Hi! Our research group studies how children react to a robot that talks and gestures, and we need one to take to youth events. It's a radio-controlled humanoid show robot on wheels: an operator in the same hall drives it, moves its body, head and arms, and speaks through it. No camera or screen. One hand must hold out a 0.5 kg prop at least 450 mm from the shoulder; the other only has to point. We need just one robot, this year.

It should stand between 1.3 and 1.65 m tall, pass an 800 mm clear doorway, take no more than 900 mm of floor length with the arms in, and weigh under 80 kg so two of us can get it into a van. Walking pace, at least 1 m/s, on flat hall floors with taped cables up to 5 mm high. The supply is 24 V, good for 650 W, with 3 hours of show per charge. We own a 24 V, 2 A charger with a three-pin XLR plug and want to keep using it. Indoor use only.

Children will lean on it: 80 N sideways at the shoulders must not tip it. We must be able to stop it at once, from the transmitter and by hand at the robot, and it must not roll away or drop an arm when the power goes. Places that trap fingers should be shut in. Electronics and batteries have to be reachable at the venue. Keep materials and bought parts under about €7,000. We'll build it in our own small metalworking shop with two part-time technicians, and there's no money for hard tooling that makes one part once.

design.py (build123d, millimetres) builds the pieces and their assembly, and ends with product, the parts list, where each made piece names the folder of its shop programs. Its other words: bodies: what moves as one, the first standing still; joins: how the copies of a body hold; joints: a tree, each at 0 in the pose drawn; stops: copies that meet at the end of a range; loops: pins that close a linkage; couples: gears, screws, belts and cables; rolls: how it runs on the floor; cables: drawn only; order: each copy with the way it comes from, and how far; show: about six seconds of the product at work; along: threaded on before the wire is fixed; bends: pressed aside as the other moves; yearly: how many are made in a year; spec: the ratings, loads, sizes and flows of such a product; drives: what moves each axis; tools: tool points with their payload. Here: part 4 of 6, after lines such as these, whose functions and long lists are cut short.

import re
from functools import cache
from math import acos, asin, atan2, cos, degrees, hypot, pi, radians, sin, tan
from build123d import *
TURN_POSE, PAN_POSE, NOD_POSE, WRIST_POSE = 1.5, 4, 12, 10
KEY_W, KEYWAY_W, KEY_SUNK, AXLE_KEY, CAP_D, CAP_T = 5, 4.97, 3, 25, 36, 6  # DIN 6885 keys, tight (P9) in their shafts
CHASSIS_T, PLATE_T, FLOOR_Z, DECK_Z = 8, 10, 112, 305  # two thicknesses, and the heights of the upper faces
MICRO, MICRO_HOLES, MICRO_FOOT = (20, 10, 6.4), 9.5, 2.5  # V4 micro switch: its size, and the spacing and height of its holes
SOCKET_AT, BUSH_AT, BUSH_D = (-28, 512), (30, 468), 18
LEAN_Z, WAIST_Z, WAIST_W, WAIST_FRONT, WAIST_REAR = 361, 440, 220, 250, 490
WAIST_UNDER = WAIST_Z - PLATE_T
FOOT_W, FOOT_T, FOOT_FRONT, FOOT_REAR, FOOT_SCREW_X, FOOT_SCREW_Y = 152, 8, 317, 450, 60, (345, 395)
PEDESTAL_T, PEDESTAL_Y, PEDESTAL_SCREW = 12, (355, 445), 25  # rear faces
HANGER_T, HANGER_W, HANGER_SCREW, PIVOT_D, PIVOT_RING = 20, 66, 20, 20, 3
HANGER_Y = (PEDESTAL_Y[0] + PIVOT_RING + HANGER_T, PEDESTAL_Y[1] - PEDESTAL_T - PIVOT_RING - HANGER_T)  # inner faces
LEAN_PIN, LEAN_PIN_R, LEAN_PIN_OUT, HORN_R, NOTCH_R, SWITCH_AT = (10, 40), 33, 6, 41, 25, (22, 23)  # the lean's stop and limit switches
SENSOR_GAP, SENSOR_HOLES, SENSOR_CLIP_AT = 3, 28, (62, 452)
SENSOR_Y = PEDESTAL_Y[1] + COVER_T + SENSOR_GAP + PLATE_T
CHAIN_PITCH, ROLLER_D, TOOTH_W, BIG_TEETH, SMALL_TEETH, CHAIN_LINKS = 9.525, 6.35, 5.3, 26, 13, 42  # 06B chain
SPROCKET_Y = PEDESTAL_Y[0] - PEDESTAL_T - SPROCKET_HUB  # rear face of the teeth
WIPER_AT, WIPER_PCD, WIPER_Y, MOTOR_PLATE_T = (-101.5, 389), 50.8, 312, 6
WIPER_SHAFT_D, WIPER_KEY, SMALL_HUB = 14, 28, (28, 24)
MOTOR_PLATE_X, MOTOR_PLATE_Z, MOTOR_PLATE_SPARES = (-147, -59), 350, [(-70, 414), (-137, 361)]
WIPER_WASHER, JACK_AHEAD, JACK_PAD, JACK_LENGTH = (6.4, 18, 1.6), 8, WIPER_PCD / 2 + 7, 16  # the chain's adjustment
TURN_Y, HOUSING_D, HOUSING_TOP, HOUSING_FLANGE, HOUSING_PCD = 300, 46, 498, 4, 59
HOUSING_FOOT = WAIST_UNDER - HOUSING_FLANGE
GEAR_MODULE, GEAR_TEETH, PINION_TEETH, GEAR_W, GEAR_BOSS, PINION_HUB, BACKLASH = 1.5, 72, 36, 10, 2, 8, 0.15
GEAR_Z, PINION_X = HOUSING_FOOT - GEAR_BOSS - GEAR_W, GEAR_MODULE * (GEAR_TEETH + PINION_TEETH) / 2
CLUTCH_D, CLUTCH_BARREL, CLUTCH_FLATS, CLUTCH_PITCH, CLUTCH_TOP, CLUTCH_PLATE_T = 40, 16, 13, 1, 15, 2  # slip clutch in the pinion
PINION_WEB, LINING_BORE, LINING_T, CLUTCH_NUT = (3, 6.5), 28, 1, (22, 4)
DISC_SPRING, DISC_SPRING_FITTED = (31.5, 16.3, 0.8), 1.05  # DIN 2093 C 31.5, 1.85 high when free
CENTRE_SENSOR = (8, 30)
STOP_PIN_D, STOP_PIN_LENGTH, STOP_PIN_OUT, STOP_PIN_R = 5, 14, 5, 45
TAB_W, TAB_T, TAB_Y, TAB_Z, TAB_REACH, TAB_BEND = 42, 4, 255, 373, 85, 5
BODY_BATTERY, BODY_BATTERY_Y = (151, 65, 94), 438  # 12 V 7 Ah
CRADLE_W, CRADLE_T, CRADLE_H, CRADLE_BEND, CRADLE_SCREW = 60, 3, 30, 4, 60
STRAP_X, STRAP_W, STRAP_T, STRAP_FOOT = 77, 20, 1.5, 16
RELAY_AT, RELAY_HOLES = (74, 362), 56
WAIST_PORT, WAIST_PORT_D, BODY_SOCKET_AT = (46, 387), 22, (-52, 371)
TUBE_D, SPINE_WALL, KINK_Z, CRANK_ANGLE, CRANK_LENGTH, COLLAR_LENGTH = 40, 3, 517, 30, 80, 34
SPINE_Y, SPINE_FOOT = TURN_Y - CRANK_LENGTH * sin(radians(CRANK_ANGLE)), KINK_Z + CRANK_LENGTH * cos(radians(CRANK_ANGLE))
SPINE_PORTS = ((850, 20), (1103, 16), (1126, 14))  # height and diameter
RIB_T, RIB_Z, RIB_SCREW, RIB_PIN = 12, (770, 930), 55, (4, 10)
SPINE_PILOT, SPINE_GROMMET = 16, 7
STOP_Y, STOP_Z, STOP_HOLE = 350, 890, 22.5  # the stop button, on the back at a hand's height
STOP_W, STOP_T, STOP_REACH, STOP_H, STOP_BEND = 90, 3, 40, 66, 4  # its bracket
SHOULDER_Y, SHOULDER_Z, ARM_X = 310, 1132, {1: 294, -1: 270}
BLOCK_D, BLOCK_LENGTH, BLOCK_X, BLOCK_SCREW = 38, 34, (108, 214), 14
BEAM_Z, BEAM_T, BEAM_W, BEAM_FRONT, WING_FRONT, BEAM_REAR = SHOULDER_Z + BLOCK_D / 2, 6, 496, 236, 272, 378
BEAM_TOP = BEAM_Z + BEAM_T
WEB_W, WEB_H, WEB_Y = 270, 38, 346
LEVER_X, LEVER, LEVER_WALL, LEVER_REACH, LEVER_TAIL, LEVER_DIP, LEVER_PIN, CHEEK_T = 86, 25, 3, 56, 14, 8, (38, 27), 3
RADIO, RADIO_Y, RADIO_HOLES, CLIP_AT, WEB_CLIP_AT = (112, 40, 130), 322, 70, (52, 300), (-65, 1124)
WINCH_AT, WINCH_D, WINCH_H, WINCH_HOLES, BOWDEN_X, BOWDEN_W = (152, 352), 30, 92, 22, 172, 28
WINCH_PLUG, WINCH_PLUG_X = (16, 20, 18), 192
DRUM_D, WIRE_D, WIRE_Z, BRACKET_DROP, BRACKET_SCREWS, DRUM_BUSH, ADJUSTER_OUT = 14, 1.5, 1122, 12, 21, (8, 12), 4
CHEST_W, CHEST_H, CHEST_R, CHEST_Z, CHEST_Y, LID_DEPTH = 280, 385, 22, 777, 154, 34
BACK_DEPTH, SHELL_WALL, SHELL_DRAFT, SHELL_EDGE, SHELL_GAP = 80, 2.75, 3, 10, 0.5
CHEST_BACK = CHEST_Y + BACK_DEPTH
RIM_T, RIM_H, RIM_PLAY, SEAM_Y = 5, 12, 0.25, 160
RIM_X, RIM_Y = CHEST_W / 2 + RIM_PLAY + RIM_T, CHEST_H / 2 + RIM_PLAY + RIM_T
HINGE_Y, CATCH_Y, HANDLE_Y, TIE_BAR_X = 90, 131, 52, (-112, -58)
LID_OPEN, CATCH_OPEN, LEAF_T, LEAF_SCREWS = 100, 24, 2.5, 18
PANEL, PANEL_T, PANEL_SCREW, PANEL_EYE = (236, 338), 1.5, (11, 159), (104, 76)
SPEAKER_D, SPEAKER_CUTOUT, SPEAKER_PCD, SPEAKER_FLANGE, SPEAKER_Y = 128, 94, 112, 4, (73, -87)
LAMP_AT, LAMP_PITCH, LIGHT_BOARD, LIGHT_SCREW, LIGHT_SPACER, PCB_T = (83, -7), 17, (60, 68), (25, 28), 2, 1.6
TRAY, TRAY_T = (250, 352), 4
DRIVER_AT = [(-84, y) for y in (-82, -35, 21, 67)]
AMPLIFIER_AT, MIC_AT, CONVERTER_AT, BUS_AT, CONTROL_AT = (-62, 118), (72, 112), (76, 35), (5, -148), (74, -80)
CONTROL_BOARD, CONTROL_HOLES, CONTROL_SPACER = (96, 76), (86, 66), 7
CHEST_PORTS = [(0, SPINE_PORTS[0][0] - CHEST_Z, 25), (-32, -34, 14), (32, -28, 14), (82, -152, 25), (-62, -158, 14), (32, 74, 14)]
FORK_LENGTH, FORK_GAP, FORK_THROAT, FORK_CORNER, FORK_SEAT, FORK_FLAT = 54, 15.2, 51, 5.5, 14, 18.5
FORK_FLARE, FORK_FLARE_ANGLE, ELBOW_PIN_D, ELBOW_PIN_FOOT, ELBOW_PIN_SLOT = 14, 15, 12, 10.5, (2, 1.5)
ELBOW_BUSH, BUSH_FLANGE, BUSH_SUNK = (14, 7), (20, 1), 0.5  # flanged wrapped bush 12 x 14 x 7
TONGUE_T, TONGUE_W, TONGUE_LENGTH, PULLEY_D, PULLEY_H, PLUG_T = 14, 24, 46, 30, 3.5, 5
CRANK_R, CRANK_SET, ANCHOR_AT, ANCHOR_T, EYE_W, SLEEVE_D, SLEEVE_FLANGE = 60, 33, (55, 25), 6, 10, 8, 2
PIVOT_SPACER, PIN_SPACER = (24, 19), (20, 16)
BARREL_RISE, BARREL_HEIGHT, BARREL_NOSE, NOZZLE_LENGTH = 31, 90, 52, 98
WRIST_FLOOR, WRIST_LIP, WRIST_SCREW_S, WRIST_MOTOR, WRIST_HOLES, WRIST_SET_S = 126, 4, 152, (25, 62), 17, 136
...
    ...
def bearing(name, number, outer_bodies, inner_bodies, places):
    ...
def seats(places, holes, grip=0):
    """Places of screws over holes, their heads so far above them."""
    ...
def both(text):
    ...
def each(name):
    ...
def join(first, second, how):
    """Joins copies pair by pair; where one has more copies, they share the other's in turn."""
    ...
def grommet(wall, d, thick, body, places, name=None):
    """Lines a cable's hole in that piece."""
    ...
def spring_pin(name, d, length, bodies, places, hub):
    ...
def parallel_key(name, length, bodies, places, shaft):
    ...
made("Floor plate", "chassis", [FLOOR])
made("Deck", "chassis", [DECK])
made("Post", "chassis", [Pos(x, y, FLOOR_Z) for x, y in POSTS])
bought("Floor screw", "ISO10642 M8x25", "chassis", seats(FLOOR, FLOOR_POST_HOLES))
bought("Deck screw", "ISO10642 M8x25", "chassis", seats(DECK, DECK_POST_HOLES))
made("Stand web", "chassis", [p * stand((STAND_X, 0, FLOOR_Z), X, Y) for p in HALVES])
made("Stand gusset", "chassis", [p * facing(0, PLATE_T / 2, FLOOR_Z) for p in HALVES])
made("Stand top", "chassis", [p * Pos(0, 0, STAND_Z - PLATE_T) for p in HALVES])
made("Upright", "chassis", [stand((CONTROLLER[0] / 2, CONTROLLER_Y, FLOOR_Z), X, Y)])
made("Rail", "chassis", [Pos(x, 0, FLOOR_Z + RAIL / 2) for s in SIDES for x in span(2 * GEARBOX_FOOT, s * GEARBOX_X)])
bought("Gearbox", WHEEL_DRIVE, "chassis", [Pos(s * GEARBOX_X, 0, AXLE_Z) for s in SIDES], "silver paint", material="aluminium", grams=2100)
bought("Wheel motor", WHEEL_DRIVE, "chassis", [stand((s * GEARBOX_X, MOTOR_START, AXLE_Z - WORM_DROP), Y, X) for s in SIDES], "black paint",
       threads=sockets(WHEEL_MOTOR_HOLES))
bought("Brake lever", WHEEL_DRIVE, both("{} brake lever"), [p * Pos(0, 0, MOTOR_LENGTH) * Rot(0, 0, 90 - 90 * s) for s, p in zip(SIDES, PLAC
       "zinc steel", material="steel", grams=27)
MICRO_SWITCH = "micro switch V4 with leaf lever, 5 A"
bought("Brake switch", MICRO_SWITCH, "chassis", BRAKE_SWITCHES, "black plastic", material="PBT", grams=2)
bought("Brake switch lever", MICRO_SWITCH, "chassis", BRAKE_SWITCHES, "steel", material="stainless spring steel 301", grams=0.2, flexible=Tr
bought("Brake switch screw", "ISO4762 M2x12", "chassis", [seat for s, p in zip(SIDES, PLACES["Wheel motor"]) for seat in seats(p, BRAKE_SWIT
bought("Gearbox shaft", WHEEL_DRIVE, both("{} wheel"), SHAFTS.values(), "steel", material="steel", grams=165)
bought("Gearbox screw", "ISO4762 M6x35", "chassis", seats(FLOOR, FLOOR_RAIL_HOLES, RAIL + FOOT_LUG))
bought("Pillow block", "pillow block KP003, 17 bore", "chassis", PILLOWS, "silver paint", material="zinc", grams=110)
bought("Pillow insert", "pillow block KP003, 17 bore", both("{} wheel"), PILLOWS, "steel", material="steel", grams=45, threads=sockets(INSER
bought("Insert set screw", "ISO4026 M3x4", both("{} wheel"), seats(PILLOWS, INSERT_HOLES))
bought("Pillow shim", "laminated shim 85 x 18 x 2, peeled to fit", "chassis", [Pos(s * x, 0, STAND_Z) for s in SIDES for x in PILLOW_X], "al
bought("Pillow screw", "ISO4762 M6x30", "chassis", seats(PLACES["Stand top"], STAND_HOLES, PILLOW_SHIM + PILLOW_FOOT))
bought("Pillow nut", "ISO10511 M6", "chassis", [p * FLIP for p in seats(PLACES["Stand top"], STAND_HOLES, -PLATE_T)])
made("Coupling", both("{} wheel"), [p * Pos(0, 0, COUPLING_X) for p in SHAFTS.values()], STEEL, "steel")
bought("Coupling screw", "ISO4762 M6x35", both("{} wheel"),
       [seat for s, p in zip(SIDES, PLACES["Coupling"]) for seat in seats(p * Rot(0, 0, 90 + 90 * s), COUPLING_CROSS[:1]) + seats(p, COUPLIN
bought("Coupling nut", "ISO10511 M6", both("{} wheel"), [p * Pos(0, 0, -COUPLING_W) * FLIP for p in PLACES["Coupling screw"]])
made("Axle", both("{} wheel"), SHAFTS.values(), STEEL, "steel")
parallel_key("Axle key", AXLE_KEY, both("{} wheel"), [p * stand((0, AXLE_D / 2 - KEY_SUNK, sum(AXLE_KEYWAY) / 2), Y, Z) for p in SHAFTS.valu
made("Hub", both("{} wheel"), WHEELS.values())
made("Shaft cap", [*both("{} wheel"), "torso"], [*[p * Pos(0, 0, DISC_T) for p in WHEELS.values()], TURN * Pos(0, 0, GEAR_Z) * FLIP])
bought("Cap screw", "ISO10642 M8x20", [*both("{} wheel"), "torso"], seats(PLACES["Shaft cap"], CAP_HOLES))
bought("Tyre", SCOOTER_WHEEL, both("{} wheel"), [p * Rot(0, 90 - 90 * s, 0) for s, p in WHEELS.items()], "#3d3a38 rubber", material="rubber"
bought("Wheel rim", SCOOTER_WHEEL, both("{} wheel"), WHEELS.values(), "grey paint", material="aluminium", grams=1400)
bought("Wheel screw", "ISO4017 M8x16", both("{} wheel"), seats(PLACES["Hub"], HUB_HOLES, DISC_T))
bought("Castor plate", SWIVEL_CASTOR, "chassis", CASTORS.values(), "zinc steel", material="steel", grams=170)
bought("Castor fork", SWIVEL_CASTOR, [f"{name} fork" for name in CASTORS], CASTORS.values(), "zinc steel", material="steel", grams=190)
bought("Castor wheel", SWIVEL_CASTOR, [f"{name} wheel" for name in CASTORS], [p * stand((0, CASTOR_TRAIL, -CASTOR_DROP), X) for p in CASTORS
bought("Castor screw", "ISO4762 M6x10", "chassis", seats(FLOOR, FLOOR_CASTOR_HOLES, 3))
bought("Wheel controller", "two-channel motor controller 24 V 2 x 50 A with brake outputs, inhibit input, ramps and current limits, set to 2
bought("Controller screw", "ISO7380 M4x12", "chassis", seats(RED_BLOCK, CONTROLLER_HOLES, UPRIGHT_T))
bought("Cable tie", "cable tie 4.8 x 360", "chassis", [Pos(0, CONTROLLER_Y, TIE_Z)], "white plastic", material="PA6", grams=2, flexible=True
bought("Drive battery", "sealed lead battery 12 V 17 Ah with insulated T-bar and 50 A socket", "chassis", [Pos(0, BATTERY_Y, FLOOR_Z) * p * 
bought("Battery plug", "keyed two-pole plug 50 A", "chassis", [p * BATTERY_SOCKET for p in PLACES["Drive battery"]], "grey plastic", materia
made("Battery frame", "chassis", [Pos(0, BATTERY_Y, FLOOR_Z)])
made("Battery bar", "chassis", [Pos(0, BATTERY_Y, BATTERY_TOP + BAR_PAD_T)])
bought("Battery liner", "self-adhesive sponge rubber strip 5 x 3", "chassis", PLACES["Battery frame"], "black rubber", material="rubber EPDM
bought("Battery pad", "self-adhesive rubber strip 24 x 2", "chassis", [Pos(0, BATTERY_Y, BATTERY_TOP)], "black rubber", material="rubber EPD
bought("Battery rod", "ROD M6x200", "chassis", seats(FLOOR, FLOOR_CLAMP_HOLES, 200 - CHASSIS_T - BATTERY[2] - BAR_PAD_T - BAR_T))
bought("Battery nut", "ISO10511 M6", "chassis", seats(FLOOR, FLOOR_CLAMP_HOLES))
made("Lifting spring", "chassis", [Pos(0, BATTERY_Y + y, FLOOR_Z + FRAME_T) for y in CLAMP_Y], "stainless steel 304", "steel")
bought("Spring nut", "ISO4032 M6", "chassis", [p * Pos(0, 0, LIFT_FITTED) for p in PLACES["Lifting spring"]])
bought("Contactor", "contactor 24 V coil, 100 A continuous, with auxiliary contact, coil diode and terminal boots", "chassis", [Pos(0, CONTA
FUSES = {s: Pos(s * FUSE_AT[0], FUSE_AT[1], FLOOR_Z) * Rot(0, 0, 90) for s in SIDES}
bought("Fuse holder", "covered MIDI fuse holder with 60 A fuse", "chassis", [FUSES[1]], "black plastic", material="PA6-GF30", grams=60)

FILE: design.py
bought("Fuse block", "finger-safe terminal block with blade fuses, 2 A and 3 A", "chassis", [FUSES[-1]], "black plastic", material="PA6-GF30", grams=50)
bought("Switchgear screw", "ISO4762 M5x10", "chassis", seats(FLOOR, FLOOR_SWITCH_HOLES, 3))
bought("Charge socket", "XLR charging socket 24 V 8 A with inhibit pin", ["chassis", "waist"], [Pos(*SOCKET_AT, DECK_Z), Pos(*BODY_SOCKET_AT, WAIST_Z)], "black plastic", material="PA6", grams=25)
bought("Socket screw", "ISO7380 M3x10", ["chassis", "waist"], seats(DECK, DECK_SOCKET_HOLES, 2) + seats(WAIST, WAIST_SOCKET_HOLES, 2))
grommet("Deck", BUSH_D, CHASSIS_T, "chassis", [Pos(*BUSH_AT, DECK_Z)])

# Waist
made("Waist foot", "chassis", [FOOT])
bought("Foot screw", "ISO7380 M6x16", "chassis", seats(DECK, DECK_FOOT_HOLES, FOOT_T))
made("Front pedestal", "chassis", [facing(0, PEDESTAL_Y[0], LEAN_Z)])
REAR_PEDESTAL = facing(0, PEDESTAL_Y[1], LEAN_Z)
made("Rear pedestal", "chassis", [REAR_PEDESTAL])
bought("Pedestal screw", "ISO10642 M6x20", "chassis", seats(FOOT, FOOT_PEDESTAL_HOLES))
# The stop pin presses the limit switches' leaves, which are bent to trip at 13 degrees
SWITCHES = [REAR_PEDESTAL * stand((s * SWITCH_AT[0], SWITCH_AT[1], -MICRO[2] / 2), s * Z, Y) for s in SIDES]
bought("Limit switch", MICRO_SWITCH, "chassis", SWITCHES, "black plastic", material="PBT", grams=2)
bought("Switch lever", MICRO_SWITCH, "chassis", SWITCHES, "steel", material="stainless spring steel 301", grams=0.2, flexible=True)
bought("Switch screw", "ISO4762 M2x12", "chassis", seats(REAR_PEDESTAL, SWITCH_HOLES, MICRO[2]))
made("Stop cover", "chassis", [REAR_PEDESTAL * Rot(0, 180, 0)], "PA12", "black paint")
bought("Cover screw", "ISO10642 M3x20", "chassis", seats(PLACES["Stop cover"], COVER_HOLES))
made("Pivot shaft", "chassis", [REAR_PEDESTAL], STEEL, "steel")
made("Bearing ring", "chassis", [facing(0, y, LEAN_Z) for y in (PEDESTAL_Y[0] + PIVOT_RING, PEDESTAL_Y[1] - PEDESTAL_T)])
made("Bearing spacer", "chassis", [facing(0, sum(HANGER_Y) / 2 + PIVOT_SPACER_LENGTH / 2, LEAN_Z)])
SPROCKET = facing(0, SPROCKET_Y, LEAN_Z)
bought("Large sprocket", "sprocket 06B-1, 26 teeth, bored 20", "chassis", [SPROCKET], "#6b564a paint", material="steel", grams=330)
spring_pin("Sprocket pin", 5, 20, "chassis", [PLACES["Front pedestal"][0] * Pos(x, y, 1) for x, y in PIN_CIRCLE], "Front pedestal")
bought("Pivot washer", "ISO7089 M16", "chassis", [SPROCKET * Pos(0, 0, TOOTH_W)], "brass")
bought("Pivot nut", "ISO4032 M16", "chassis", [SPROCKET * Pos(0, 0, TOOTH_W + 3)], "brass")
made("Waist plate", "waist", [WAIST])
grommet("Waist plate", WAIST_PORT_D, PLATE_T, "waist", [Pos(*WAIST_PORT, WAIST_Z)])
made("Motor plate", "waist", [facing(0, WIPER_Y + MOTOR_PLATE_T, 0)])
TAB = Pos(PINION_X, TAB_Y, TAB_Z)
made("Turn bracket", "waist", [TAB], SHEET)
join("Motor plate", "Waist plate", "weld")
made("Motor gusset", "waist", [stand((MOTOR_PLATE_X[1] - MOTOR_PLATE_T, WIPER_Y, WAIST_UNDER), X, Y)])
join("Motor gusset", "Waist plate", "weld")
join("Motor gusset", "Motor plate", "weld")
join("Turn bracket", "Waist plate", "weld")
made("Hanger", "waist", [facing(0, HANGER_Y[0], LEAN_Z), stand((0, HANGER_Y[1], LEAN_Z), Y, -X)])
bought("Hanger screw", "ISO10642 M6x20", "waist", seats(WAIST, WAIST_HANGER_HOLES))
bought("Lean stop pin", "hardened dowel ISO 8734 10 x 40", "waist", [facing(0, PEDESTAL_Y[1] + LEAN_PIN_OUT, LEAN_Z + LEAN_PIN_R)], "steel", material="steel", grams=24)
join("Lean stop pin", "Hanger-2", "press")
bearing("Lean bearing", "6204", "waist", "chassis", [p * Pos(0, 0, HANGER_T - BEARINGS["6204"][2]) for p in PLACES["Hanger"]])
join("Lean bearing outer ring", "Hanger", "press")
WIPER_DRIVE = "wiper gear motor 24 V 72 W, self-locking worm 81:1, 9 N m at 30 rpm, 50 N m and 15 A at stall, keyed shaft"
bought("Wiper gearbox", WIPER_DRIVE, "waist", [WIPER], "#8c887c paint", material="aluminium", grams=550, threads=sockets(WIPER_HOLES))
bought("Wiper motor", WIPER_DRIVE, "waist", [WIPER * stand((WIPER_CAN[0], 34, WIPER_CAN[1]), Y)], "#37322f paint", material="steel", grams=750)
WIPER_ROLLER = min(chain_rollers(), key=lambda r: r[0])
WIPER_PHASE = Rot(0, 0, degrees(atan2(WIPER_ROLLER[1] + LEAN_Z - WIPER_AT[1], WIPER_ROLLER[0] - WIPER_AT[0])))
bought("Wiper shaft", WIPER_DRIVE, "lean motor", [WIPER * WIPER_PHASE], "steel", material="steel", grams=55)
parallel_key("Wiper key", WIPER_KEY, "lean motor", [WIPER * WIPER_PHASE * stand((0, WIPER_SHAFT_D / 2 - KEY_SUNK, sum(WIPER_KEYWAY) / 2), Y, Z)], "Wiper shaft")
# The jack screw tensions the chain and is locked; then an open spanner tightens the three wiper screws, between plate and chain
bought("Wiper washer", "large washer ISO 7093 6.4 x 18", "waist", seats(WIPER, WIPER_HOLES, MOTOR_PLATE_T), "zinc steel", material="steel", grams=2.8)
bought("Wiper screw", "ISO4017 M6x16", "waist", seats(WIPER, WIPER_HOLES, MOTOR_PLATE_T + WIPER_WASHER[2]))
bought("Jack screw", f"ISO4026 M6x{JACK_LENGTH}", "waist", [WIPER * stand((JACK_PAD + JACK_LENGTH, 0, JACK_AHEAD), X)], "blackened steel")
bought("Jack nut", "ISO4035 M6", "waist", seats(PLACES["Motor gusset"], JACK_HOLES), "blackened steel")
SMALL_SPROCKET = facing(WIPER_AT[0], SPROCKET_Y, WIPER_AT[1]) * WIPER_PHASE
bought("Small sprocket", "sprocket 06B-1, 13 teeth, long hub, bored 14 with keyway", "lean motor", [SMALL_SPROCKET], "steel", material="steel", grams=120, threads=sockets(SMALL_SPROCKET_HOLES))
bought("Sprocket set screw", "ISO4026 M5x5", "lean motor", seats(SMALL_SPROCKET, SMALL_SPROCKET_HOLES))
bought("Chain", "roller chain 06B-1, 42 links", "waist", [SPROCKET], "#7d7268 paint", material="steel", grams=165)  # drawn as one piece
SENSOR = facing(0, SENSOR_Y, LEAN_Z)
made("Sensor plate", "waist", [SENSOR])
bought("Sensor plate screw", "ISO10642 M4x20", "waist", seats(WAIST, WAIST_SENSOR_HOLES))
bought("Lean sensor", "flanged potentiometer 10 k with knurled shaft", "waist", [SENSOR * FLIP], "black plastic", material="PBT", grams=15)
bought("Lean sensor shaft", "flanged potentiometer 10 k with knurled shaft", "chassis", [SENSOR * FLIP], "steel", material="steel", grams=8)
join("Lean sensor shaft", "Pivot shaft", "press")
bought("Sensor screw", "ISO4762 M3x12", "waist", seats(SENSOR, SENSOR_PLATE_SCREWS, 3))
SENSOR_CLIP = stand((*SENSOR_CLIP_AT, WAIST_UNDER), -Z, -Y)
bought("Sensor lead clip", "nylon P-clip 4 mm", "waist", [SENSOR_CLIP], "black plastic", material="PA6", grams=0.5)
bought("Sensor clip screw", "ISO7380 M4x10", "waist", seats(WAIST, WAIST_CLIP_HOLES, CLIP_T))
made("Turn housing", "waist", [Pos(0, TURN_Y, 0)])
bought("Housing screw", "ISO10642 M4x12", "waist", seats(PLACES["Turn housing"], HOUSING_HOLES))
bearing("Turn bearing", "6805", "waist", "torso", [Pos(0, TURN_Y, z) for z in (HOUSING_FOOT, HOUSING_TOP - 7)])
join("Turn bearing outer ring", "Turn housing", "press")
made("Turn spacer", "torso", [Pos(0, TURN_Y, HOUSING_FOOT + BEARINGS["6805"][2])])
TURN_MOTOR = Pos(PINION_X, TURN_Y, TAB_Z + TAB_T)
PINION_PHASE = Rot(0, 0, 180 / PINION_TEETH - TURN_POSE * GEAR_TEETH / PINION_TEETH)
TURN_DRIVE = "worm gear motor 24 V 15 W, 10 rpm, 6 N m, with absolute encoder"
bought("Turn motor", TURN_DRIVE, "waist", [TURN_MOTOR], "black paint", material="zinc", grams=340, threads=sockets(TURN_MOTOR_HOLES))
bought("Turn motor shaft", TURN_DRIVE, "turn pinion", [TURN_MOTOR * PINION_PHASE], "steel", material="steel", grams=15)
bought("Turn motor screw", "ISO7380 M4x10", "waist", seats(TURN_MOTOR, TURN_MOTOR_HOLES, TAB_T))
# The clutch's nut is set to slip at the motor's peak, 9 N m, which is 18 N m on the torso: two linings, friction 0.38 at 17 mm, under 690 N.
# The motor's cross-drilled shaft then bears 135 MPa, and the cross pin 0.4 of its shearing load
CLUTCH = Pos(PINION_X, TURN_Y, GEAR_Z) * PINION_PHASE
made("Clutch hub", "turn pinion", [CLUTCH], STEEL, "blackened steel")
spring_pin("Clutch cross pin", 3, 20, "turn pinion", seats(CLUTCH, CLUTCH_HOLES, -21), "Clutch hub")
made("Turn pinion", "turn pinion", [CLUTCH], STEEL, "blackened steel")
bought("Clutch lining", "friction ring 40 x 28 x 1", "turn pinion", [CLUTCH * Pos(0, 0, z) for z in (PINION_WEB[0] - LINING_T, PINION_WEB[1])], "#4a4038 plastic", material="bakelite", grams=1.2)
join("Clutch lining", "Turn pinion", "glue")
made("Clutch plate", "turn pinion", [CLUTCH * Pos(0, 0, CLUTCH_PLATE_Z)], "stainless steel 304", "steel")
bought("Clutch spring", "disc spring DIN 2093 C 31.5", "turn pinion", [CLUTCH * Pos(0, 0, DISC_SPRING_Z)], "blackened steel", material="spring steel", grams=3.6)
bought("Clutch nut", "panel nut M16x1, 22 across flats, 4 thick", "turn pinion", [CLUTCH * Pos(0, 0, DISC_SPRING_Z + DISC_SPRING_FITTED)], "zinc steel", material="steel", grams=7,
       threads=[{"male": False, "d": CLUTCH_BARREL, "pitch": CLUTCH_PITCH, "from": [0, 0, 0], "to": [0, 0, CLUTCH_NUT[1]]}])
made("Pinion pin", "waist", [Pos(PINION_X, TURN_Y, 0)], "brass C360", "brass")
join("Pinion pin", "Waist plate", "press")
made("Turn gear", "torso", [TURN * Pos(0, 0, GEAR_Z)], STEEL, "blackened steel")
STOP_PIN = f"ISO2338 {STOP_PIN_D}x{STOP_PIN_LENGTH}"
bought("Gear stop pin", STOP_PIN, "torso", [p * Pos(0, 0, STOP_PIN_OUT - STOP_PIN_LENGTH) for p in seats(PLACES["Turn gear"], GEAR_HOLES)])
bought("Waist stop pin", STOP_PIN, "waist", [Pos(x, TURN_Y + y, WAIST_UNDER - STOP_PIN_OUT) for x, y in STOP_PINS])
join("Gear stop pin", "Turn gear", "press")
join("Waist stop pin", "Waist plate", "press")
CENTRE = Pos(0, TURN_Y + STOP_PIN_R, WAIST_UNDER)
bought("Centre sensor", "inductive sensor M8x1, 24 V, 2 mm range", "waist", [CENTRE], "steel", material="brass", grams=8,
       threads=[{"male": True, "d": CENTRE_SENSOR[0], "pitch": 1, "from": [0, 0, 0], "to": [0, 0, CENTRE_SENSOR[1]]}])
bought("Centre sensor nut", "ISO4035 M8x1", "waist", [CENTRE * Pos(0, 0, PLATE_T)])
made("Gear guard", "waist", [Pos(0, TURN_Y, WAIST_UNDER - NIP_H)], "PA12", "black paint")
bought("Guard screw", "ISO4762 M3x25", "waist", seats(WAIST, WAIST_GUARD_HOLES, NIP_H), "blackened steel")
CRADLE = Pos(0, BODY_BATTERY_Y, WAIST_Z)
made("Battery cradle", "waist", [CRADLE], SHEET, "black paint")
bought("Cradle screw", "ISO10642 M4x12", "waist", seats(CRADLE, CRADLE_HOLES))
bought("Body battery", "sealed lead battery 12 V 7 Ah", "waist", [CRADLE * Pos(s * STRAP_X, 0, CRADLE_T) for s in SIDES], "black plastic", material="ABS", grams=2100)
bought("Tag boot", "insulating boot for a 6.3 battery tag", "waist", [p * Pos(at) for p in PLACES["Body battery"] for at in BODY_POLES], "black rubber", material="rubber", grams=2)
join("Tag boot", "Body battery", "press")
made("Battery strap", "waist", [CRADLE * Pos(s * STRAP_X, 0, 0) for s in SIDES], SHEET, "#a81c2c paint")
bought("Strap screw", "ISO7380 M4x10", "waist", seats(WAIST, WAIST_STRAP_HOLES, STRAP_T))
bought("Body relay", "relay and fuse box: 30 A relay with 24 V coil, fuses of 30 and 3 A", "waist", [Pos(*RELAY_AT, WAIST_Z)], "#1d4a36 plastic", material="PBT", grams=70)
bought("Relay screw", "ISO7380 M4x10", "waist", seats(WAIST, WAIST_RELAY_HOLES, 3))

# Spine and shoulders; the spine is welded on a jig that holds the turn shaft's journal square to the beam, and the ribs' front faces parallel to it
made("Turn shaft", "torso", [TURN])
made("Spine collar", "torso", [CRANK])
made("Spine crank", "torso", [CRANK])
made("Spine", "torso", [TORSO * Pos(0, SPINE_Y, 0)])
made("Lower rib", "torso", [TORSO * Pos(0, 0, RIB_Z[0])])
made("Upper rib", "torso", [TORSO * Pos(0, 0, RIB_Z[1])])
spring_pin("Rib pin", *RIB_PIN, "torso", [TORSO * stand((0, CHEST_BACK, z), Y) for z in RIB_Z], "Spine")
made("Shoulder beam", "torso", [BEAM])
made("Spine plug", "torso", [BEAM * Pos(0, SPINE_Y, 0)])
made("Beam web", "torso", [TORSO * facing(0, WEB_Y + BEAM_T, 0)])
made("Beam gusset", "torso", [TORSO * stand((x, 0, 0), X, Y) for x in (TUBE_D / 2, -TUBE_D / 2 - BEAM_T)])
BOWDEN = TORSO * stand((BOWDEN_X, WINCH_AT[1], 0), X, Y)
made("Bowden stop", "torso", [BOWDEN])
for welded, to in (("Spine collar", "Turn shaft"), ("Spine crank", "Spine collar"), ("Spine", "Spine crank"), ("Lower rib", "Spine"), ("Upper rib", "Spine"),
                   ("Shoulder beam", "Spine"), ("Spine plug", "Shoulder beam"), ("Beam web", "Shoulder beam"), ("Bowden stop", "Shoulder beam"),
                   ("Beam gusset", "Shoulder beam"), ("Beam gusset", "Beam web"), ("Beam gusset", "Spine")):
    join(welded, to, "weld")
SPINE_GROMMETS = [f"{level} spine grommet" for level in ("Low", "Middle", "Top")]
for name, (z, size) in zip(SPINE_GROMMETS, SPINE_PORTS):
    grommet("Spine", size, SPINE_GROMMET, "torso", [TORSO * facing(0, SPINE_Y - TUBE_D / 2, z)], name)
grommet("Bowden stop", LEAD_HOLE, BEAM_T, "torso", [BOWDEN * Pos(0, WINCH_LEAD_Z, BEAM_T)])
BLOCKS = [TORSO * stand((s * x, SHOULDER_Y, SHOULDER_Z), s * k * X, s * k * Y) for s in SIDES for x, k in ((BLOCK_X[0], 1), (BLOCK_X[1] + BLOCK_LENGTH, -1))]
made("Shoulder block", "torso", BLOCKS)
bought("Block screw", "ISO10642 M5x12", "torso", seats(BEAM, BEAM_BLOCK_HOLES))
bearing("Shoulder bearing", "6804", "torso", both("{} arm"), [p * Pos(0, 0, BLOCK_LENGTH - 7) for p in BLOCKS])
join("Shoulder bearing outer ring", "Shoulder block", "press")
for s, name in zip(SIDES, ("Left shoulder shaft", "Right shoulder shaft")):
    made(name, f"{SIDE[s]} arm", [SHOULDERS[s] * stand((0, 0, 0), s * X, s * Y)], STEEL, "steel")
    for k in (1, 2):
        join(f"Shoulder bearing inner ring-{k + 1 - s}", name, "press")
made("Lever", both("{} arm"), LEVERS.values())

made("Lever cheek", both("{} arm"), [LEVERS[s] * stand((k * LEVER / 2, -LEVER_PIN[0], -LEVER_PIN[1]), k * X, k * Y) for s in SIDES for k in SIDES])
join("Lever cheek", "Lever", "weld")
spring_pin("Lever pin", 6, 26, both("{} arm"), [p * Pos(0, 0, -13) for p in LEVERS.values()], "Lever")
# The end switches trip at 320 and 403 from pin to pin, just outside the shoulder's range and 1 inside the stroke; even at its ends the ram is short of dead centre, and 3 clear of the lever
SHOULDER_DRIVE = "linear actuator 24 V 72 W, self-locking screw, 750 N at 24 mm/s, 319 closed, 85 stroke, with spherical eyes, potentiometer and end switches"
bought("Shoulder actuator", SHOULDER_DRIVE, both("{} actuator"), [a[0] for a in ACTUATORS.values()], "grey paint", material="aluminium", grams=720)
bought("Shoulder ram", SHOULDER_DRIVE, both("{} ram"), [a[1] for a in ACTUATORS.values()], "#9a9490 paint", material="aluminium", grams=170)
made("Tail bush", "torso", [a[0] * stand((-LUG_GAP / 2, 0, 0), X) for a in ACTUATORS.values()], "brass C360", "brass")
made("Ram bush", both("{} arm"), [a[1] * stand((-LEVER / 2, 0, 0), X) for a in ACTUATORS.values()], "brass C360", "brass")
bought("Tail screw", "ISO4762 M6x35", "torso", seats(PLACES["Lower rib"], RIB_PIN_HOLES))
CLEVIS = LEVER / 2 + CHEEK_T
bought("Clevis screw", "ISO7380 M6x40", both("{} arm"), [LEVERS[s] * stand((s * CLEVIS, -LEVER_PIN[0], -LEVER_PIN[1]), s * X) for s in SIDES])
bought("Clevis nut", "ISO10511 M6", both("{} arm"), [p * Pos(0, 0, -2 * CLEVIS) * FLIP for p in PLACES["Clevis screw"]])
RADIO_PLACE = TORSO * Pos(0, RADIO_Y, RIB_Z[1] + RIB_T / 2)
bought("Radio", "2.4 GHz 14-channel receiver 24 V 2 W, with two-pole stop relay and off-on-start key switch", "torso", [RADIO_PLACE], "#b89a2e plastic", material="ABS", grams=190, threads=sockets(RADIO_SOCKETS))
made("Stop bracket", "torso", [TORSO * Pos(0, STOP_Y, STOP_TOP) * FLIP], SHEET, "#eecb45 paint")
bought("Radio screw", "ISO4762 M4x25", "torso", seats(RADIO_PLACE, RADIO_SOCKETS, RIB_T + STOP_T))
STOP = TORSO * stand((0, STOP_Y, STOP_Z), Y, X)
bought("Stop button", "emergency stop button 22 mm, latching, 2 NC 24 V 6 A", "torso", [STOP], "red plastic", material="PA6", grams=45,
       threads=[{"male": True, "d": 22, "pitch": 1, "from": [0, 0, 0], "to": [0, 0, -20]}])
bought("Stop nut", "ring nut M22x1", "torso", [STOP * Pos(0, 0, -STOP_T) * FLIP], "black plastic", material="PA6", grams=3, threads=[{"male": False, "d": 22, "pitch": 1, "from": [0, 0, 0], "to": [0, 0, 5]}])
WEB_CLIP = TORSO * stand((WEB_CLIP_AT[0], WEB_Y + BEAM_T, WEB_CLIP_AT[1]), Y, -X)
bought("Cable clip", "nylon P-clip 11 mm", "torso", [*[BEAM * Pos(s * CLIP_AT[0], CLIP_AT[1], 0) * Rot(0, 180, 0) for s in SIDES], WEB_CLIP], "black plastic", material="PA6", grams=1)
bought("Clip screw", "ISO7380 M4x20", "torso", seats(BEAM, BEAM_CLIP_HOLES, 1.5))
bought("Web clip screw", "ISO7380 M4x10", "torso", seats(PLACES["Beam web"], WEB_CLIP_HOLES, 1.5))
# Without power the winch holds 0.9 N m by its own friction; the left forearm's weight puts 0.45 N m on it
WINCH_DRIVE = "planetary gear motor 24 V 10 W, 264:1, 18 rpm, 3 N m, with absolute encoder"
bought("Winch motor", WINCH_DRIVE, "torso", [WINCH * Pos(0, 0, BEAM_TOP)], "#8e8b86 paint", material="steel", grams=260, threads=sockets(WINCH_SOCKETS))
bought("Winch shaft", WINCH_DRIVE, "winch", PLACES["Winch motor"], "steel", material="steel", grams=10)
bought("Winch screw", "ISO10642 M3x12", "torso", seats(BEAM, BEAM_WINCH_HOLES))
bought("Winch plug", "self-adhesive lever connector, 6 poles", "torso", [TORSO * Pos(WINCH_PLUG_X, WINCH_AT[1], BEAM_TOP)], "#a8261c plastic", material="PA6", grams=5)
join("Winch plug", "Shoulder beam", "glue")
made("Drum", "winch", [WINCH * Pos(0, 0, WIRE_Z)])
bought("Drum set screw", "ISO4026 M5x8", "winch", seats(PLACES["Drum"], DRUM_SET, 0.25))
bought("Wire clamp screw", "nylon-tipped set screw M4x16", "winch", seats(PLACES["Drum"], WIRE_CLAMP, -2), "zinc steel", material="steel", grams=1.2,
       threads=[{"male": True, "d": 4, "pitch": PITCH[4], "from": [0, 0, 0], "to": [0, 0, -16]}])
made("Drum bracket", "torso", [WINCH * Pos(0, 0, WIRE_Z + DRUM_FOOT)])
bought("Drum bush", "sintered bronze bush 8 x 12 x 6", "torso", PLACES["Drum bracket"], "brass", material="sintered bronze", grams=2.5)
join("Drum bush", "Drum bracket", "press")
bought("Bracket screw", "ISO4762 M3x12", "torso", seats(PLACES["Drum bracket"], BRACKET_SCREW_HOLES))
bought("Adjuster", "Bowden cable adjuster M6", "torso", seats(BOWDEN, ADJUSTER_HOLES, ADJUSTER_OUT), "steel", material="brass", grams=10,
       threads=[{"male": True, "d": 6, "pitch": 1, "from": [0, 0, 0], "to": [0, 0, -ADJUSTER_THREAD]}])
bought("Adjuster nut", "ISO4035 M6", "torso", seats(BOWDEN, ADJUSTER_HOLES))

# Chest
made("Chest back", "torso", [CHEST * Rot(0, 180, 0)], "ABS", "#33302f plastic")
made("Chest lid", "chest lid", [CHEST], "ABS", "#33302f plastic")
made("Back rim", "torso", [CHEST * Pos(0, 0, -RIM_H / 2)])
made("Lid rim", "chest lid", [CHEST * Pos(0, 0, RIM_H / 2)])
join("Back rim", "Chest back", "glue")
join("Lid rim", "Chest lid", "glue")
made("Chest panel", "chest lid", [CHEST * Pos(0, 0, LID_DEPTH)], SHEET, "#eecb45 paint")
made("Tray", "torso", [TRAY_PLACE], SHEET)
bought("Chest screw", "ISO7380 M5x16", "torso", [TRAY_PLACE * Pos(x, y, TRAY_T) for x, y in CHEST_SCREWS])
ON_TRAY = TRAY_PLACE * Pos(0, 0, TRAY_T)
for name, size in (("Large chest grommet", 25), ("Small chest grommet", 14)):
    grommet("Tray", size, 7, "torso", [ON_TRAY * Pos(x, y) for x, y, d in CHEST_PORTS if d == size], name)
bought("Joint driver", "two-channel serial motor driver 24 V 2 x 7.5 A, 15 A peak, with encoder and limit switch inputs", "torso", [ON_TRAY * Pos(at) for at in DRIVER_AT], "#23508c plastic", material="ABS", grams=45)
bought("Amplifier", "audio amplifier 12 V 2 x 25 W", "torso", [ON_TRAY * Pos(AMPLIFIER_AT)], "black paint", material="aluminium", grams=180)
bought("Mic receiver", "wireless microphone receiver 12 V 2 W", "torso", [ON_TRAY * Pos(MIC_AT)], "black plastic", material="ABS", grams=70)
bought("Converter", "DC-DC converter 24 V to 12 V 15 A", "torso", [ON_TRAY * Pos(CONVERTER_AT)], "aluminium", material="aluminium", grams=150)
bought("Bus bar", "fused distribution block 24 V 30 A, 6 ways, with minus bar", "torso", [ON_TRAY * Pos(BUS_AT)], "black plastic", material="PBT", grams=45)
bought("Module screw", "ISO7380 M3x6", "torso", seats(TRAY_PLACE, TRAY_MODULE_HOLES, 3))
made("Control board", "torso", [ON_TRAY * Pos(*CONTROL_AT, CONTROL_SPACER)], "FR4", "green plastic")
bought("Board spacer", "nylon spacer 3.2 x 6 x 7", "torso", seats(TRAY_PLACE, TRAY_BOARD_HOLES), "white plastic", material="PA6", grams=0.2)
bought("Board screw", "ISO7380 M3x12", "torso", seats(TRAY_PLACE, TRAY_BOARD_HOLES, CONTROL_SPACER + PCB_T))
bought("Loudspeaker", "loudspeaker 100 mm with 128 flange, 4 ohm 25 W", "chest lid", [FACE * Pos(0, y, 0) for y in SPEAKER_Y], "#221f20 plastic", material="ABS", grams=380)
bought("Speaker screw", "ISO7380 M4x16", "chest lid", [FACE * Pos(x, y, SPEAKER_FLANGE) for x, y in SPEAKER_SCREWS], "blackened steel")
INSIDE_LID = CHEST * Pos(0, 0, LID_DEPTH - SHELL_WALL)
bought("Speaker nut", "ISO10511 M4", "chest lid", [INSIDE_LID * Pos(x, y, 0) * FLIP for x, y in SPEAKER_SCREWS])
bought("Panel screw", "ISO7380 M3x10", "chest lid", [FACE * Pos(PANEL_SCREW)], "blackened steel")
bought("Panel nut", "ISO10511 M3", "chest lid", [INSIDE_LID * Pos(PANEL_SCREW) * FLIP])
LIGHTS = INSIDE_LID * Pos(*LAMP_AT, -LIGHT_SPACER)
made("Light board", "chest lid", [LIGHTS * Rot(0, 180, 0)], "FR4", "green plastic")
LAMP_COLOURS = {"White lamp": ((0, 4), "#fff4e0"), "Blue lamp": ((1, 2, 6), "#6f9cff"), "Green lamp": ((3, 7, 8), "#5fe0b8"), "Red lamp": ((5,), "#ff6a55")}
for name, (spots, colour) in LAMP_COLOURS.items():
    bought(name, "LED 5", "chest lid", [LIGHTS * Pos(LAMP_GRID[k]) for k in spots], f"{colour} plastic")
    join(name, "Light board", "solder")
bought("Light spacer", "nylon spacer 3.2 x 6 x 2", "chest lid", [LIGHTS * Pos(at) for at in LIGHT_SCREWS], "white plastic", material="PA6", grams=0.1)
bought("Light screw", "ISO7380 M3x12", "chest lid", [FACE * Pos(LAMP_AT) * Pos(at) for at in LIGHT_SCREWS])
bought("Light nut", "ISO10511 M3", "chest lid", [LIGHTS * Pos(*at, -PCB_T) * FLIP for at in LIGHT_SCREWS])
HINGES, CATCHES = ([CHEST * stand((s * RIM_X, y, 0), s * X, Z) for y in span(2 * at)] for s, at in ((-1, HINGE_Y), (1, CATCH_Y)))
CASE_HINGE, CASE_CATCH = "case hinge 32 x 24 with stop at 100 degrees", "over-centre case catch 42 x 24, sprung to stay shut or open"
bought("Hinge base", CASE_HINGE, "torso", HINGES, "blackened steel", material="steel", grams=10)
bought("Hinge leaf", CASE_HINGE, "chest lid", HINGES, "blackened steel", material="steel", grams=7)
bought("Catch base", CASE_CATCH, "torso", CATCHES, "chrome", material="steel", grams=12)
bought("Catch hasp", CASE_CATCH, ["lower hasp", "upper hasp"], CATCHES, "chrome", material="steel", grams=9)
bought("Catch keeper", "keeper for a case catch, 25 x 12", "chest lid", CATCHES, "chrome", material="steel", grams=8)
bought("Case handle", "flat case handle 130", "torso", [CHEST * stand((RIM_X, 0, -RIM_H / 2), X, Z)], "chrome", material="zinc", grams=45)
bought("Lid rim screw", "ISO7380 M3x6", "chest lid", seats(PLACES["Lid rim"], LID_RIM_HOLES, LEAF_T))
bought("Back rim screw", "ISO7380 M3x6", "torso", seats(PLACES["Back rim"], LID_RIM_HOLES + HANDLE_HOLES, LEAF_T))
TIE_BAR = CHEST * Pos(0, -RIM_Y, -RIM_H / 2)
made("Tie bar", "torso", [TIE_BAR])
bought("Tie bar screw", "ISO4762 M3x14", "torso", seats(TIE_BAR, TIE_BAR_HOLES[:2]))

# Arms
made("Arm head", both("{} arm"), [SHOULDERS[s] * Pos(s * ARM_X[s], 0, 0) for s in SIDES])
spring_pin("Arm pin", 6, 32, both("{} arm"), [p * stand((0, 16, 0), -Y) for p in PLACES["Arm head"]], "Arm head")
made("Arm tube", both("{} arm"), [ARMS[1] * Rot(0, 0, -90), ARMS[-1] * Rot(0, 0, 180)])
grommet("Arm tube-1", ARM_PORT_D, 5, "left arm", [PLACES["Arm tube"][0] * stand((-TUBE_D / 2, 0, ARM_PORT), -X)], "Arm grommet")
made("Elbow fork", both("{} arm"), ELBOWS.values())
made("Anchor", "right arm", [ANCHOR])
made("Left tongue", "left forearm", [TONGUES[1]])
made("Right tongue", "right forearm", [TONGUES[-1]])
made("Forearm plug", both("{} forearm"), FOREARMS.values())
made("Left forearm", "left forearm", [FOREARMS[1]])
made("Right forearm", "right forearm", [WRIST])
for welded, to in (("Arm tube", "Arm head"), ("Elbow fork", "Arm tube"), ("Anchor", "Arm tube-2"), ("Left tongue", "Forearm plug-1"), ("Right tongue", "Forearm plug-2"),
                   ("Left forearm", "Forearm plug-1"), ("Right forearm", "Forearm plug-2")):
    join(welded, to, "weld")
# 100 N sideways at the claw press each bush with 55 MPa; it bears 250 at rest and 140 in motion
bought("Elbow bush", "flanged PTFE-lined wrapped bush 12 x 14 x 7", both("{} forearm"), [TONGUES[s] * end for s in SIDES for end in (Pos(0, 0, BUSH_SUNK - BUSH_FLANGE[1]), Pos(0, 0, TONGUE_T + BUSH_FLANGE[1] - BUSH_SUNK) * FLIP)],
       "steel", material="steel", grams=3.4)
for k in range(4):
    join(f"Elbow bush-{k + 1}", ("Left tongue", "Right tongue")[k // 2], "press")
made("Elbow pin", both("{} arm"), [p * stand((-ELBOW_PIN_FOOT, 0, 0), X) for p in ELBOWS.values()], "stainless steel 303", "steel")
bought("Left elbow screw", "ISO4762 M8x20", "left arm", [ELBOWS[1] * stand((-FORK_SEAT, 0, 0), -X)])
bought("Right elbow screw", "socket cap screw M8x75, threaded to the head", "right arm", [ELBOWS[-1] * stand((-FORK_SEAT, 0, 0), -X)], "zinc steel", material="steel", grams=33,
       threads=[{"male": True, "d": 8, "pitch": PITCH[8], "from": [0, 0, 0], "to": [0, 0, -75]}])
made("Pivot collar", "right arm", [ELBOWS[-1] * stand((FORK_FLAT, 0, 0), X)])
bought("Elbow nut", "ISO10511 M8", "right arm", [PLACES["Pivot collar"][0] * Pos(0, 0, PIVOT_SPACER[1])])
ELBOW_DRIVE = "linear actuator 24 V 50 W, self-locking screw, 48 mm/s, 250 N at 36 mm/s, 165 closed, 112 stroke, with potentiometer and end switches"
bought("Elbow actuator", ELBOW_DRIVE, "elbow actuator", [ELBOW_ACTUATOR[0]], "#5b5652 paint", material="aluminium", grams=400)
bought("Elbow ram", ELBOW_DRIVE, "elbow ram", [ELBOW_ACTUATOR[1]], "aluminium", material="aluminium", grams=35)
made("Pin sleeve", ["right arm", "right forearm"], [p * FLIP for p in ELBOW_PINS], "brass C360", "brass")
SLEEVE_END = Pos(0, 0, SLEEVE_FLANGE + EYE_W + 0.4)
bought("Anchor screw", "ISO7380 M6x30", "right arm", [PLACES["Pin sleeve"][0] * SLEEVE_END])
bought("Crank screw", "ISO7380 M6x65", "right forearm", [PLACES["Pin sleeve"][1] * SLEEVE_END])

made("Pin collar", "right forearm", [ELBOW_PINS[1] * Pos(0, 0, TONGUE_T)])
bought("Pin nut", "ISO10511 M6", ["right arm", "right forearm"], [ELBOW_PINS[0] * Pos(0, 0, ANCHOR_T), ELBOW_PINS[1] * Pos(0, 0, TONGUE_T + PIN_SPACER[1])])
made("Pointer", "left forearm", [FOREARMS[1]], "PA12", "silver paint")
made("Nozzle", "left forearm", [FOREARMS[1] * BARREL * Pos(0, 0, BARREL_NOSE)])
join("Nozzle", "Pointer", "glue")
bought("Pointer screw", "TAPPING 4.2x13", "left forearm", seats(FOREARMS[1], LEFT_FOREARM_HOLES))
bought("Pointer side screw", "TAPPING 2.9x6.5", "left forearm", seats(FOREARMS[1], GUARD_SCREW_HOLES))
grommet("Right forearm", LEAD_HOLE, 4, "right forearm", [WRIST * stand((-TUBE_D / 2, 0, FOREARM_PORT), -X)])
made("Wrist housing", "right forearm", [WRIST])
bought("Wrist screw", "ISO7380 M3x14", "right forearm", seats(WRIST, WRIST_SCREW_HOLES))
WRIST_DRIVE = "planetary gear motor 25 mm, 24 V 4 W, 12 rpm, 1 N m, with absolute encoder"
bought("Wrist motor", WRIST_DRIVE, "right forearm", [WRIST * Pos(0, 0, WRIST_FLOOR)], "steel", material="steel", grams=105, threads=sockets(WRIST_MOTOR_SOCKETS))
bought("Wrist motor shaft", WRIST_DRIVE, "hand", [HAND * Pos(0, 0, WRIST_FLOOR)], "steel", material="steel", grams=3)
bought("Wrist motor screw", "ISO4762 M2.5x8", "right forearm", seats(PLACES["Wrist motor"], WRIST_MOTOR_SOCKETS, 3))
bearing("Rear wrist bearing", "6802", "right forearm", "hand", [HAND * Pos(0, 0, WRIST_REAR_SEAT)])
bearing("Front wrist bearing", "6803", "right forearm", "hand", [HAND * Pos(0, 0, WRIST_END - 5)])
made("Wrist shaft", "hand", [HAND])
for name in ("Rear wrist bearing", "Front wrist bearing"):
    join(f"{name} outer ring", "Wrist housing", "press")
    join(f"{name} inner ring", "Wrist shaft", "glue")  # slides in on a medium retaining compound, so no force goes through the balls
bought("Wrist set screw", "ISO4026 M3x5", "hand", seats(HAND, WRIST_SET))
PALM = HAND * Pos(0, 0, PALM_S)
made("Palm", "hand", [PALM])
bought("Palm screw", "ISO10642 M4x16", "hand", seats(PALM, PALM_SHAFT_HOLES))
made("Cable flag", "hand", [PALM * Pos(0, 0, -FLAG_T)], SHEET, "#9c9ea0 paint")
CLAW_BLOCK = PALM * stand((0, CLAW_BLOCK_H / 2, PALM_T), -Y, X)
made("Claw block", "hand", [CLAW_BLOCK])
bought("Claw block screw", "ISO4762 M3x16", "hand", seats(PALM, PALM_CLAW_HOLES[2:], FLAG_T))
made("Palm pad", "hand", [HAND * Pos(0, 0, PAD_S)])
bought("Pad screw", "ISO7380 M4x16", "hand", seats(PLACES["Palm pad"], PAD_HOLES))
made("Finger plate", ["inner finger", "outer finger"], [p * Pos(0, 0, z) for p in FINGERS.values() for z in (HORN_Z, -HORN_Z - FINGER_T)])
made("Finger pin", ["inner finger"] * 2 + ["outer finger"] * 3, [p * Pos(at) for p in FINGERS.values() for at in FINGER_PINS] + [FINGERS[-1]], "stainless steel 303", "steel")
bought("Finger pad", "soft rubber sleeve 18 x 35 for a 6 pin", ["inner finger", "outer finger"], [p * Pos(0, FINGER_LENGTH, -FINGER_PAD[2] / 2) for p in FINGERS.values()], "black rubber", material="rubber", grams=9)
for k in (1, 2):
    join(f"Finger pad-{k}", f"Finger pin-{2 * k}", "press")
bought("Finger screw", "ISO7380 M3x8", ["inner finger"] * 2 + ["outer finger"] * 3, seats(PLACES["Finger pin"], FINGER_PIN_HOLES, FINGER_T))
bought("Claw horn screw", "ISO7380 M3x6", "inner finger", seats(FINGERS[1], HORN_SOCKETS, FINGER_T))

# Servos of claw, neck turn and nod
SERVO_NAME = "bus servo 12 V, 2 N m, 5 N m at stall, limited to 3 N m and 2.5 A, with position sensor and two horns"
PAN_SERVO, NOD_SERVO = TORSO * stand((0, NECK_Y, NECK_SERVO_Z), Z, -X), NECK * stand((0, 0, NOD_Z), X, Y)
HORNS = [FINGERS[1], NECK * Pos(0, 0, NECK_SERVO_Z), HEAD * stand((0, 0, 0), X, Y)]
bought("Servo", SERVO_NAME, ["hand", "torso", "neck"], [KNUCKLES[1], PAN_SERVO, NOD_SERVO], "black plastic", material="PA6-GF30", grams=66, threads=sockets(SERVO_SOCKETS))
bought("Servo horn", SERVO_NAME, ["inner finger", "neck", "head"], HORNS, "aluminium", material="aluminium", grams=10, threads=sockets(HORN_SOCKETS))
bought("Servo screw", "ISO4762 M3x12", ["hand", "torso"], seats([KNUCKLES[1], PAN_SERVO], SERVO_SOCKETS, PALM_T))

# Neck and head
made("Neck collar", "torso", [TORSO * Pos(0, NECK_Y, BEAM_TOP)])
bought("Collar screw", "ISO10642 M3x12", "torso", seats(BEAM, BEAM_NECK_HOLES))
bearing("Neck bearing", "6804", "torso", "neck", [PLACES["Neck collar"][0] * Pos(0, 0, z) for z in (0, 7)])
made("Neck post", "neck", [NECK * Rot(0, 0, 180)])
join("Neck bearing outer ring", "Neck collar", "press")
join("Neck bearing inner ring", "Neck post", "press")
bought("Neck circlip", "circlip DIN 471 20 x 1.2", "neck", [NECK * Pos(0, 0, CIRCLIP_GROOVE[1] + 0.05)], "blackened steel", material="spring steel", grams=1.3)
bought("Neck pin", "ISO2338 3x8", "neck", [NECK * Pos(0, y, HORN_TOP - 5) for y in span(HORN_HOLES)])
join("Neck pin", "Servo horn-2", "press")
made("Oldham disc", "neck", [NECK * Pos(0, 0, HORN_TOP)], "acetal (POM)", "black plastic")
bought("Neck post screw", "ISO4762 M3x25", "neck", seats(NOD_SERVO, SERVO_SOCKETS, POST_WEB))
made("Visor", "head", [HEAD], "PA12", "#0d0c1c paint")
bought("Nod horn screw", "ISO7380 M3x8", "head", seats(HORNS[2], HORN_SOCKETS, LEG_T))
made("Jaw bowl", "head", [HEAD * IN_JAW], SHEET, "#8f8b8c paint")
bought("Jaw screw", "TAPPING 2.9x9.5", "head", seats(HEAD * IN_JAW, JAW_SCREW_HOLES))
made("Mouth", "head", [HEAD * IN_JAW], "PA12", "#3a3430 paint")
bought("Mouth screw", "TAPPING 2.9x6.5", "head", seats(HEAD * IN_JAW, JAW_MOUTH_HOLES, MOUTH_T))
made("Crown bowl", "head", [HEAD * IN_CROWN], SHEET, "#8f8b8c paint")
bought("Crown screw", "TAPPING 4.2x13", "head", [HEAD * IN_CROWN * Pos(0, 0, -BOWL_T) * FLIP])
made("Hair", "head", [HEAD * IN_CROWN * stand(h["at"], -Vector(h["along"]), (*polar(-cos(radians(HAIR_SLOPE)), a), -sin(radians(HAIR_SLOPE)))) for h, a in zip(CROWN_HOLES, HAIR_ANGLES)], SHEET)
join("Hair", "Crown bowl", "weld")
bought("Eye", "blue LED 10 mm with resistor, 6 V 20 mA", "head", [HEAD * stand((s * EYE_X, EYE_Y, EYE_Z), -Y) for s in SIDES], "#8fd0ff plastic", material="PC", grams=2)
join("Eye", "Visor", "glue")

# ---------------------------------------------------------------- order of assembly
def copies(*names):
    return [c for n in names for c in (each(n) if n in PLACES else [n])]


def place_of(copy):
    name, _, number = copy.rpartition("-")
    return PLACES[name][int(number) - 1]


def put(names, side=None, travel=60, **more):
    """One step: the copies come from that side."""
    names = [names] if isinstance(names, str) else names
    step = {"put": [c for n in names for c in ([n] if n.startswith("@") else copies(n))], **more}
    return [{**step, "from": side, "travel": travel} if side else step]


def fit(*names, axis=Z, travel=45):
    """Each copy comes along an axis of its own; those that come the same way share a step."""
    ways = {}
    for c in copies(*names):
        ways.setdefault(tuple(round(v, 5) + 0 for v in way(place_of(c), axis)), []).append(c)
    return [{"put": group, "from": side, "travel": travel} for side, group in ways.items()]


def rings(name, k, axis=Z, travel=30):
    return put([f"{name} outer ring-{k}", f"{name} inner ring-{k}"], way(place_of(f"{name} outer ring-{k}"), axis), travel)


def group(name, side, travel, *steps_):
    """Built aside, then put in as one."""
    return [{"group": name, "steps": sum(steps_, [])}, *put(f"@{name}", side, travel)]


def wheel_drive(k, s):
    return [*put([f"Gearbox-{k}", f"Wheel motor-{k}", f"Gearbox shaft-{k}", f"Brake lever-{k}"], Z, 160), *put(f"Coupling-{k}", s * X, 90),
            *put([f"Brake switch-{k}", f"Brake switch lever-{k}"], Y, 15), *fit(f"Brake switch screw-{2 * k - 1}", f"Brake switch screw-{2 * k}", travel=20),
            *[step for n in (2 * k - 1, 2 * k) for step in put([f"Pillow block-{n}", f"Pillow insert-{n}"], Z)]]


def shoulder(k, s):
    """The shaft between its two blocks, with the lever on its inner end; it is screwed under the beam."""
    shaft, out, n = f"{SIDE[s].title()} shoulder shaft-1", way(TORSO, s * X), 2 * k - 1
    blocks = [group(f"shoulder block {m}", side, 90, put(f"Shoulder block-{m}"), rings("Shoulder bearing", m)) for m, side in ((n, -out), (n + 1, out))]
    lever = group(f"{SIDE[s]} lever", -out, 40, put(f"Lever-{k}"), fit(f"Lever cheek-{n}", f"Lever cheek-{n + 1}"))
    return group(f"{SIDE[s]} shoulder", -Z, 70, put(shaft), *blocks, lever, fit(f"Lever pin-{k}"))


def upper_arm(k):
    return [*put(f"Arm tube-{k}"), *fit(f"Arm head-{k}"), *fit(f"Elbow fork-{k}", axis=-Z)]


def forearm(k, s):
    name = SIDE[s].title()
    return [*put(f"Forearm plug-{k}"), *put(f"{name} tongue-1", way(FOREARMS[s], -Z), 20), *fit(f"{name} forearm-1"), *fit(f"Elbow bush-{2 * k - 1}", f"Elbow bush-{2 * k}", axis=-Z, travel=20)]


FRONT, ACROSS = way(TORSO, -Y), way(TORSO, X)
# The lean joint is threaded on its shaft, piece by piece, and only then screwed to the foot; the waist is lowered on its hangers
PIVOT_ORDER = group(
    "lean joint", Z, 30, put("Pivot shaft"), put("Rear pedestal", -Y, 145), put("Bearing ring-2", -Y, 135),
    group("rear hanger", -Y, 135, put("Hanger-2"), put("Lean stop pin", Y, 30), rings("Lean bearing", 2)), put("Bearing spacer", -Y, 120),
    group("front hanger", -Y, 80, put("Hanger-1"), rings("Lean bearing", 1)), put("Bearing ring-1", -Y, 60),
    group("front pedestal", -Y, 60, put("Front pedestal"), fit("Sprocket pin")), put("Large sprocket", -Y, 45), fit("Pivot washer"), fit("Pivot nut"))
CHASSIS_ORDER = [
    *put("Floor plate"), *put("Stand web", Z), *put("Stand gusset", Z), *put("Stand top", Z), *put("Upright", Z), *put("Battery frame", Z),
    *put("Wheel controller", -X), *fit("Controller screw"), *put("Cable tie", in_place="tied"),
    *put("Rail", Z), *put("Pillow shim", Z), *wheel_drive(1, 1), *wheel_drive(2, -1), *fit("Gearbox screw", travel=120), *fit("Pillow screw"),
    *put(each("Pillow nut")[:4], path=[-20 * Z, 90 * X]), *put(each("Pillow nut")[4:], path=[-20 * Z, -90 * X]),
    *fit("Axle", travel=90), *fit("Coupling screw"), *fit("Coupling nut", travel=12), *fit("Insert set screw"),
    *[step for k in (1, 2) for step in put([f"Castor {part}-{k}" for part in ("plate", "fork", "wheel")], -Z)], *fit("Castor screw", travel=15), *put("Post", Z), *fit("Floor screw"),
    *put(["Contactor", "Fuse holder", "Fuse block"], Z, 100), *fit("Switchgear screw"),
    *put("Battery liner", Z), *put("Drive battery-1", Z, 40), *put("Drive battery-2", Z, 40), *put("Lifting spring", Z, 170),
    *group("battery clamp", Z, 60, put("Battery bar"), put("Battery pad", -Z), fit("Battery rod", travel=20), put("Spring nut", -Z, 60)), *fit("Battery nut", travel=20),
    *group("deck", Z, 80, put("Deck"), fit("Charge socket-1"), fit(*each("Socket screw")[:2]), fit("Deck grommet"),
           group("foot", Z, 40, put("Waist foot"), PIVOT_ORDER, fit("Pedestal screw"),
                 *[put([f"Limit switch-{k}", f"Switch lever-{k}"], Y, 20) for k in (1, 2)], fit("Switch screw"), fit("Stop cover"), fit("Cover screw")), fit("Foot screw")),
    *fit("Deck screw"),
    *fit("Axle key", travel=10), *fit("Hub"), *fit("Shaft cap-1", "Shaft cap-2"), *fit("Cap screw-1", "Cap screw-2"),
    *put(["Tyre-1", "Wheel rim-1"], X, 90), *put(["Tyre-2", "Wheel rim-2"], -X, 90), *fit("Wheel screw"),
]
SPINE_ORDER = group(
    "spine", Z, 100, put("Spine"), put("Lower rib", Z, 400), put("Upper rib", Z, 240), fit("Rib pin", axis=-Z, travel=15),
    put("Spine crank", -Z, 20), fit("Spine collar", axis=-Z), put("Turn shaft", -Z, 20),
    group("beam", Z, 20, put("Shoulder beam"), put("Spine plug", -Z, 20), put("Beam web", -Z, 20), put("Bowden stop", Z)),
    put("Beam gusset", FRONT, 130))
CLUTCH_ORDER = group(
    "clutch", Z, 30, put("Clutch hub"), group("pinion", Z, 30, put("Turn pinion"), put("Clutch lining-1", -Z, 15), put("Clutch lining-2", Z, 15)),
    fit("Clutch plate", travel=20), fit("Clutch spring", travel=20), fit("Clutch nut", travel=20))
WAIST_ORDER = [
    *group("waist", Z, 90, put("Waist plate"), put(["Motor plate", "Turn bracket"], -Z, 20), put("Motor gusset", -Y, 70), put("Waist stop pin", -Z, 15),
           group("turn housing", -Z, 80, put("Turn housing"), rings("Turn bearing", 1, -Z), put("Turn spacer", Z, 70), rings("Turn bearing", 2)), fit("Housing screw"),
           SPINE_ORDER, group("turn gear", -Z, 30, put("Turn gear"), fit("Gear stop pin", travel=15)), fit("Shaft cap-3"), fit("Cap screw-3"),
           put("Gear guard", path=[-21 * Z, -40 * X]), fit("Guard screw", travel=26),
           group("turn drive", X, 60, put(["Turn motor", "Turn motor shaft"]), CLUTCH_ORDER, fit("Clutch cross pin")), fit("Pinion pin"), fit("Turn motor screw"),
           put(["Wiper gearbox", "Wiper motor", "Wiper shaft"], -Y, 90), fit("Wiper washer"), fit("Wiper screw"), fit("Wiper key", travel=8), put("Small sprocket", Y, 40), fit("Sprocket set screw", travel=10)),
    *fit("Hanger screw"), *put("Chain", in_place="opened"), *fit("Jack screw", travel=20), *fit("Jack nut", travel=15),
    *group("sensor", Y, 40, put("Sensor plate"), put(["Lean sensor", "Lean sensor shaft"], Y), fit("Sensor screw")), *fit("Sensor plate screw"),
    *fit("Sensor lead clip", travel=15), *fit("Sensor clip screw", travel=15), *fit("Centre sensor"), *fit("Centre sensor nut"),
    *fit("Waist plate grommet", "Charge socket-2"), *fit(*each("Socket screw")[2:]), *put("Body relay", Z), *fit("Relay screw"),
    *put("Battery cradle", Z), *fit("Cradle screw"), *put("Body battery", Y, 100), *put("Battery strap", Z, 110), *fit("Strap screw"), *fit("Tag boot", travel=15),
]
HEAD_ORDER = [
    *group("head", Z, 50, put(["Servo-3", "Servo horn-3"]), put("Neck post", -Z, 20), fit("Neck post screw", travel=60),
           group("visor", way(HEAD, Z), 70, put("Visor"), fit("Eye", axis=-Z, travel=16)), fit("Nod horn screw"),
           [{"group": "jaw", "steps": put("Jaw bowl") + put("Mouth", way(HEAD, -Y), 20) + fit("Mouth screw")}], put("@jaw", path=[way(HEAD, -10 * Z), -160 * Z]), fit("Jaw screw"),
           group("crown", way(HEAD * CROWN_RIM, Z), 110, put("Crown bowl"), fit("Hair", travel=8)), fit("Crown screw"),
           group("neck collar", -Z, 30, put("Neck collar"), rings("Neck bearing", 2, -Z), rings("Neck bearing", 1, -Z)), put("Neck circlip", in_place="opened")),
    *fit("Collar screw", travel=100), *group("neck servo", -Z, 50, put(["Servo-2", "Servo horn-2"]), fit("Neck pin", travel=12), fit("Oldham disc", travel=10)), *fit("Servo screw-3", "Servo screw-4"),
    *put("Radio", -FRONT, 70), *group("stop button", -FRONT, 70, put("Stop bracket"), fit("Stop button", travel=60), fit("Stop nut")), *fit("Radio screw"),
]
SHOULDER_ORDER = [
    *put(["Winch motor", "Winch shaft"], Z), *fit("Winch screw"), *fit("Winch plug"), *put("Drum", -Z, 30), *fit("Drum set screw", "Wire clamp screw", travel=18),
    *group("drum bracket", -Z, 20, put("Drum bracket"), fit("Drum bush", travel=10)), *fit("Bracket screw"),
    *[step for k in (1, 2) for step in group(f"adjuster {k}", ACROSS, 16, put(f"Adjuster-{k}"), fit(f"Adjuster nut-{k}", axis=-Z, travel=16))],
    *fit(*SPINE_GROMMETS, "Bowden stop grommet"), *fit("Cable clip", travel=20), *fit("Clip screw", "Web clip screw"),
    *shoulder(1, 1), *shoulder(2, -1), *fit("Block screw"),
    *[{"group": f"actuator {k}", "steps": put([f"Shoulder actuator-{k}", f"Shoulder ram-{k}"]) + fit(f"Tail bush-{k}", f"Ram bush-{k}")} for k in (1, 2)],
    *put("@actuator 1", -FRONT, 120), *put("@actuator 2", turn={"at": ACTUATORS[-1][0].position, "axis": ACROSS, "angle": 10}, path=[20 * Z, 120 * FRONT]),
    *fit("Tail screw"), *fit("Clevis screw"), *fit("Clevis nut", travel=12),
]
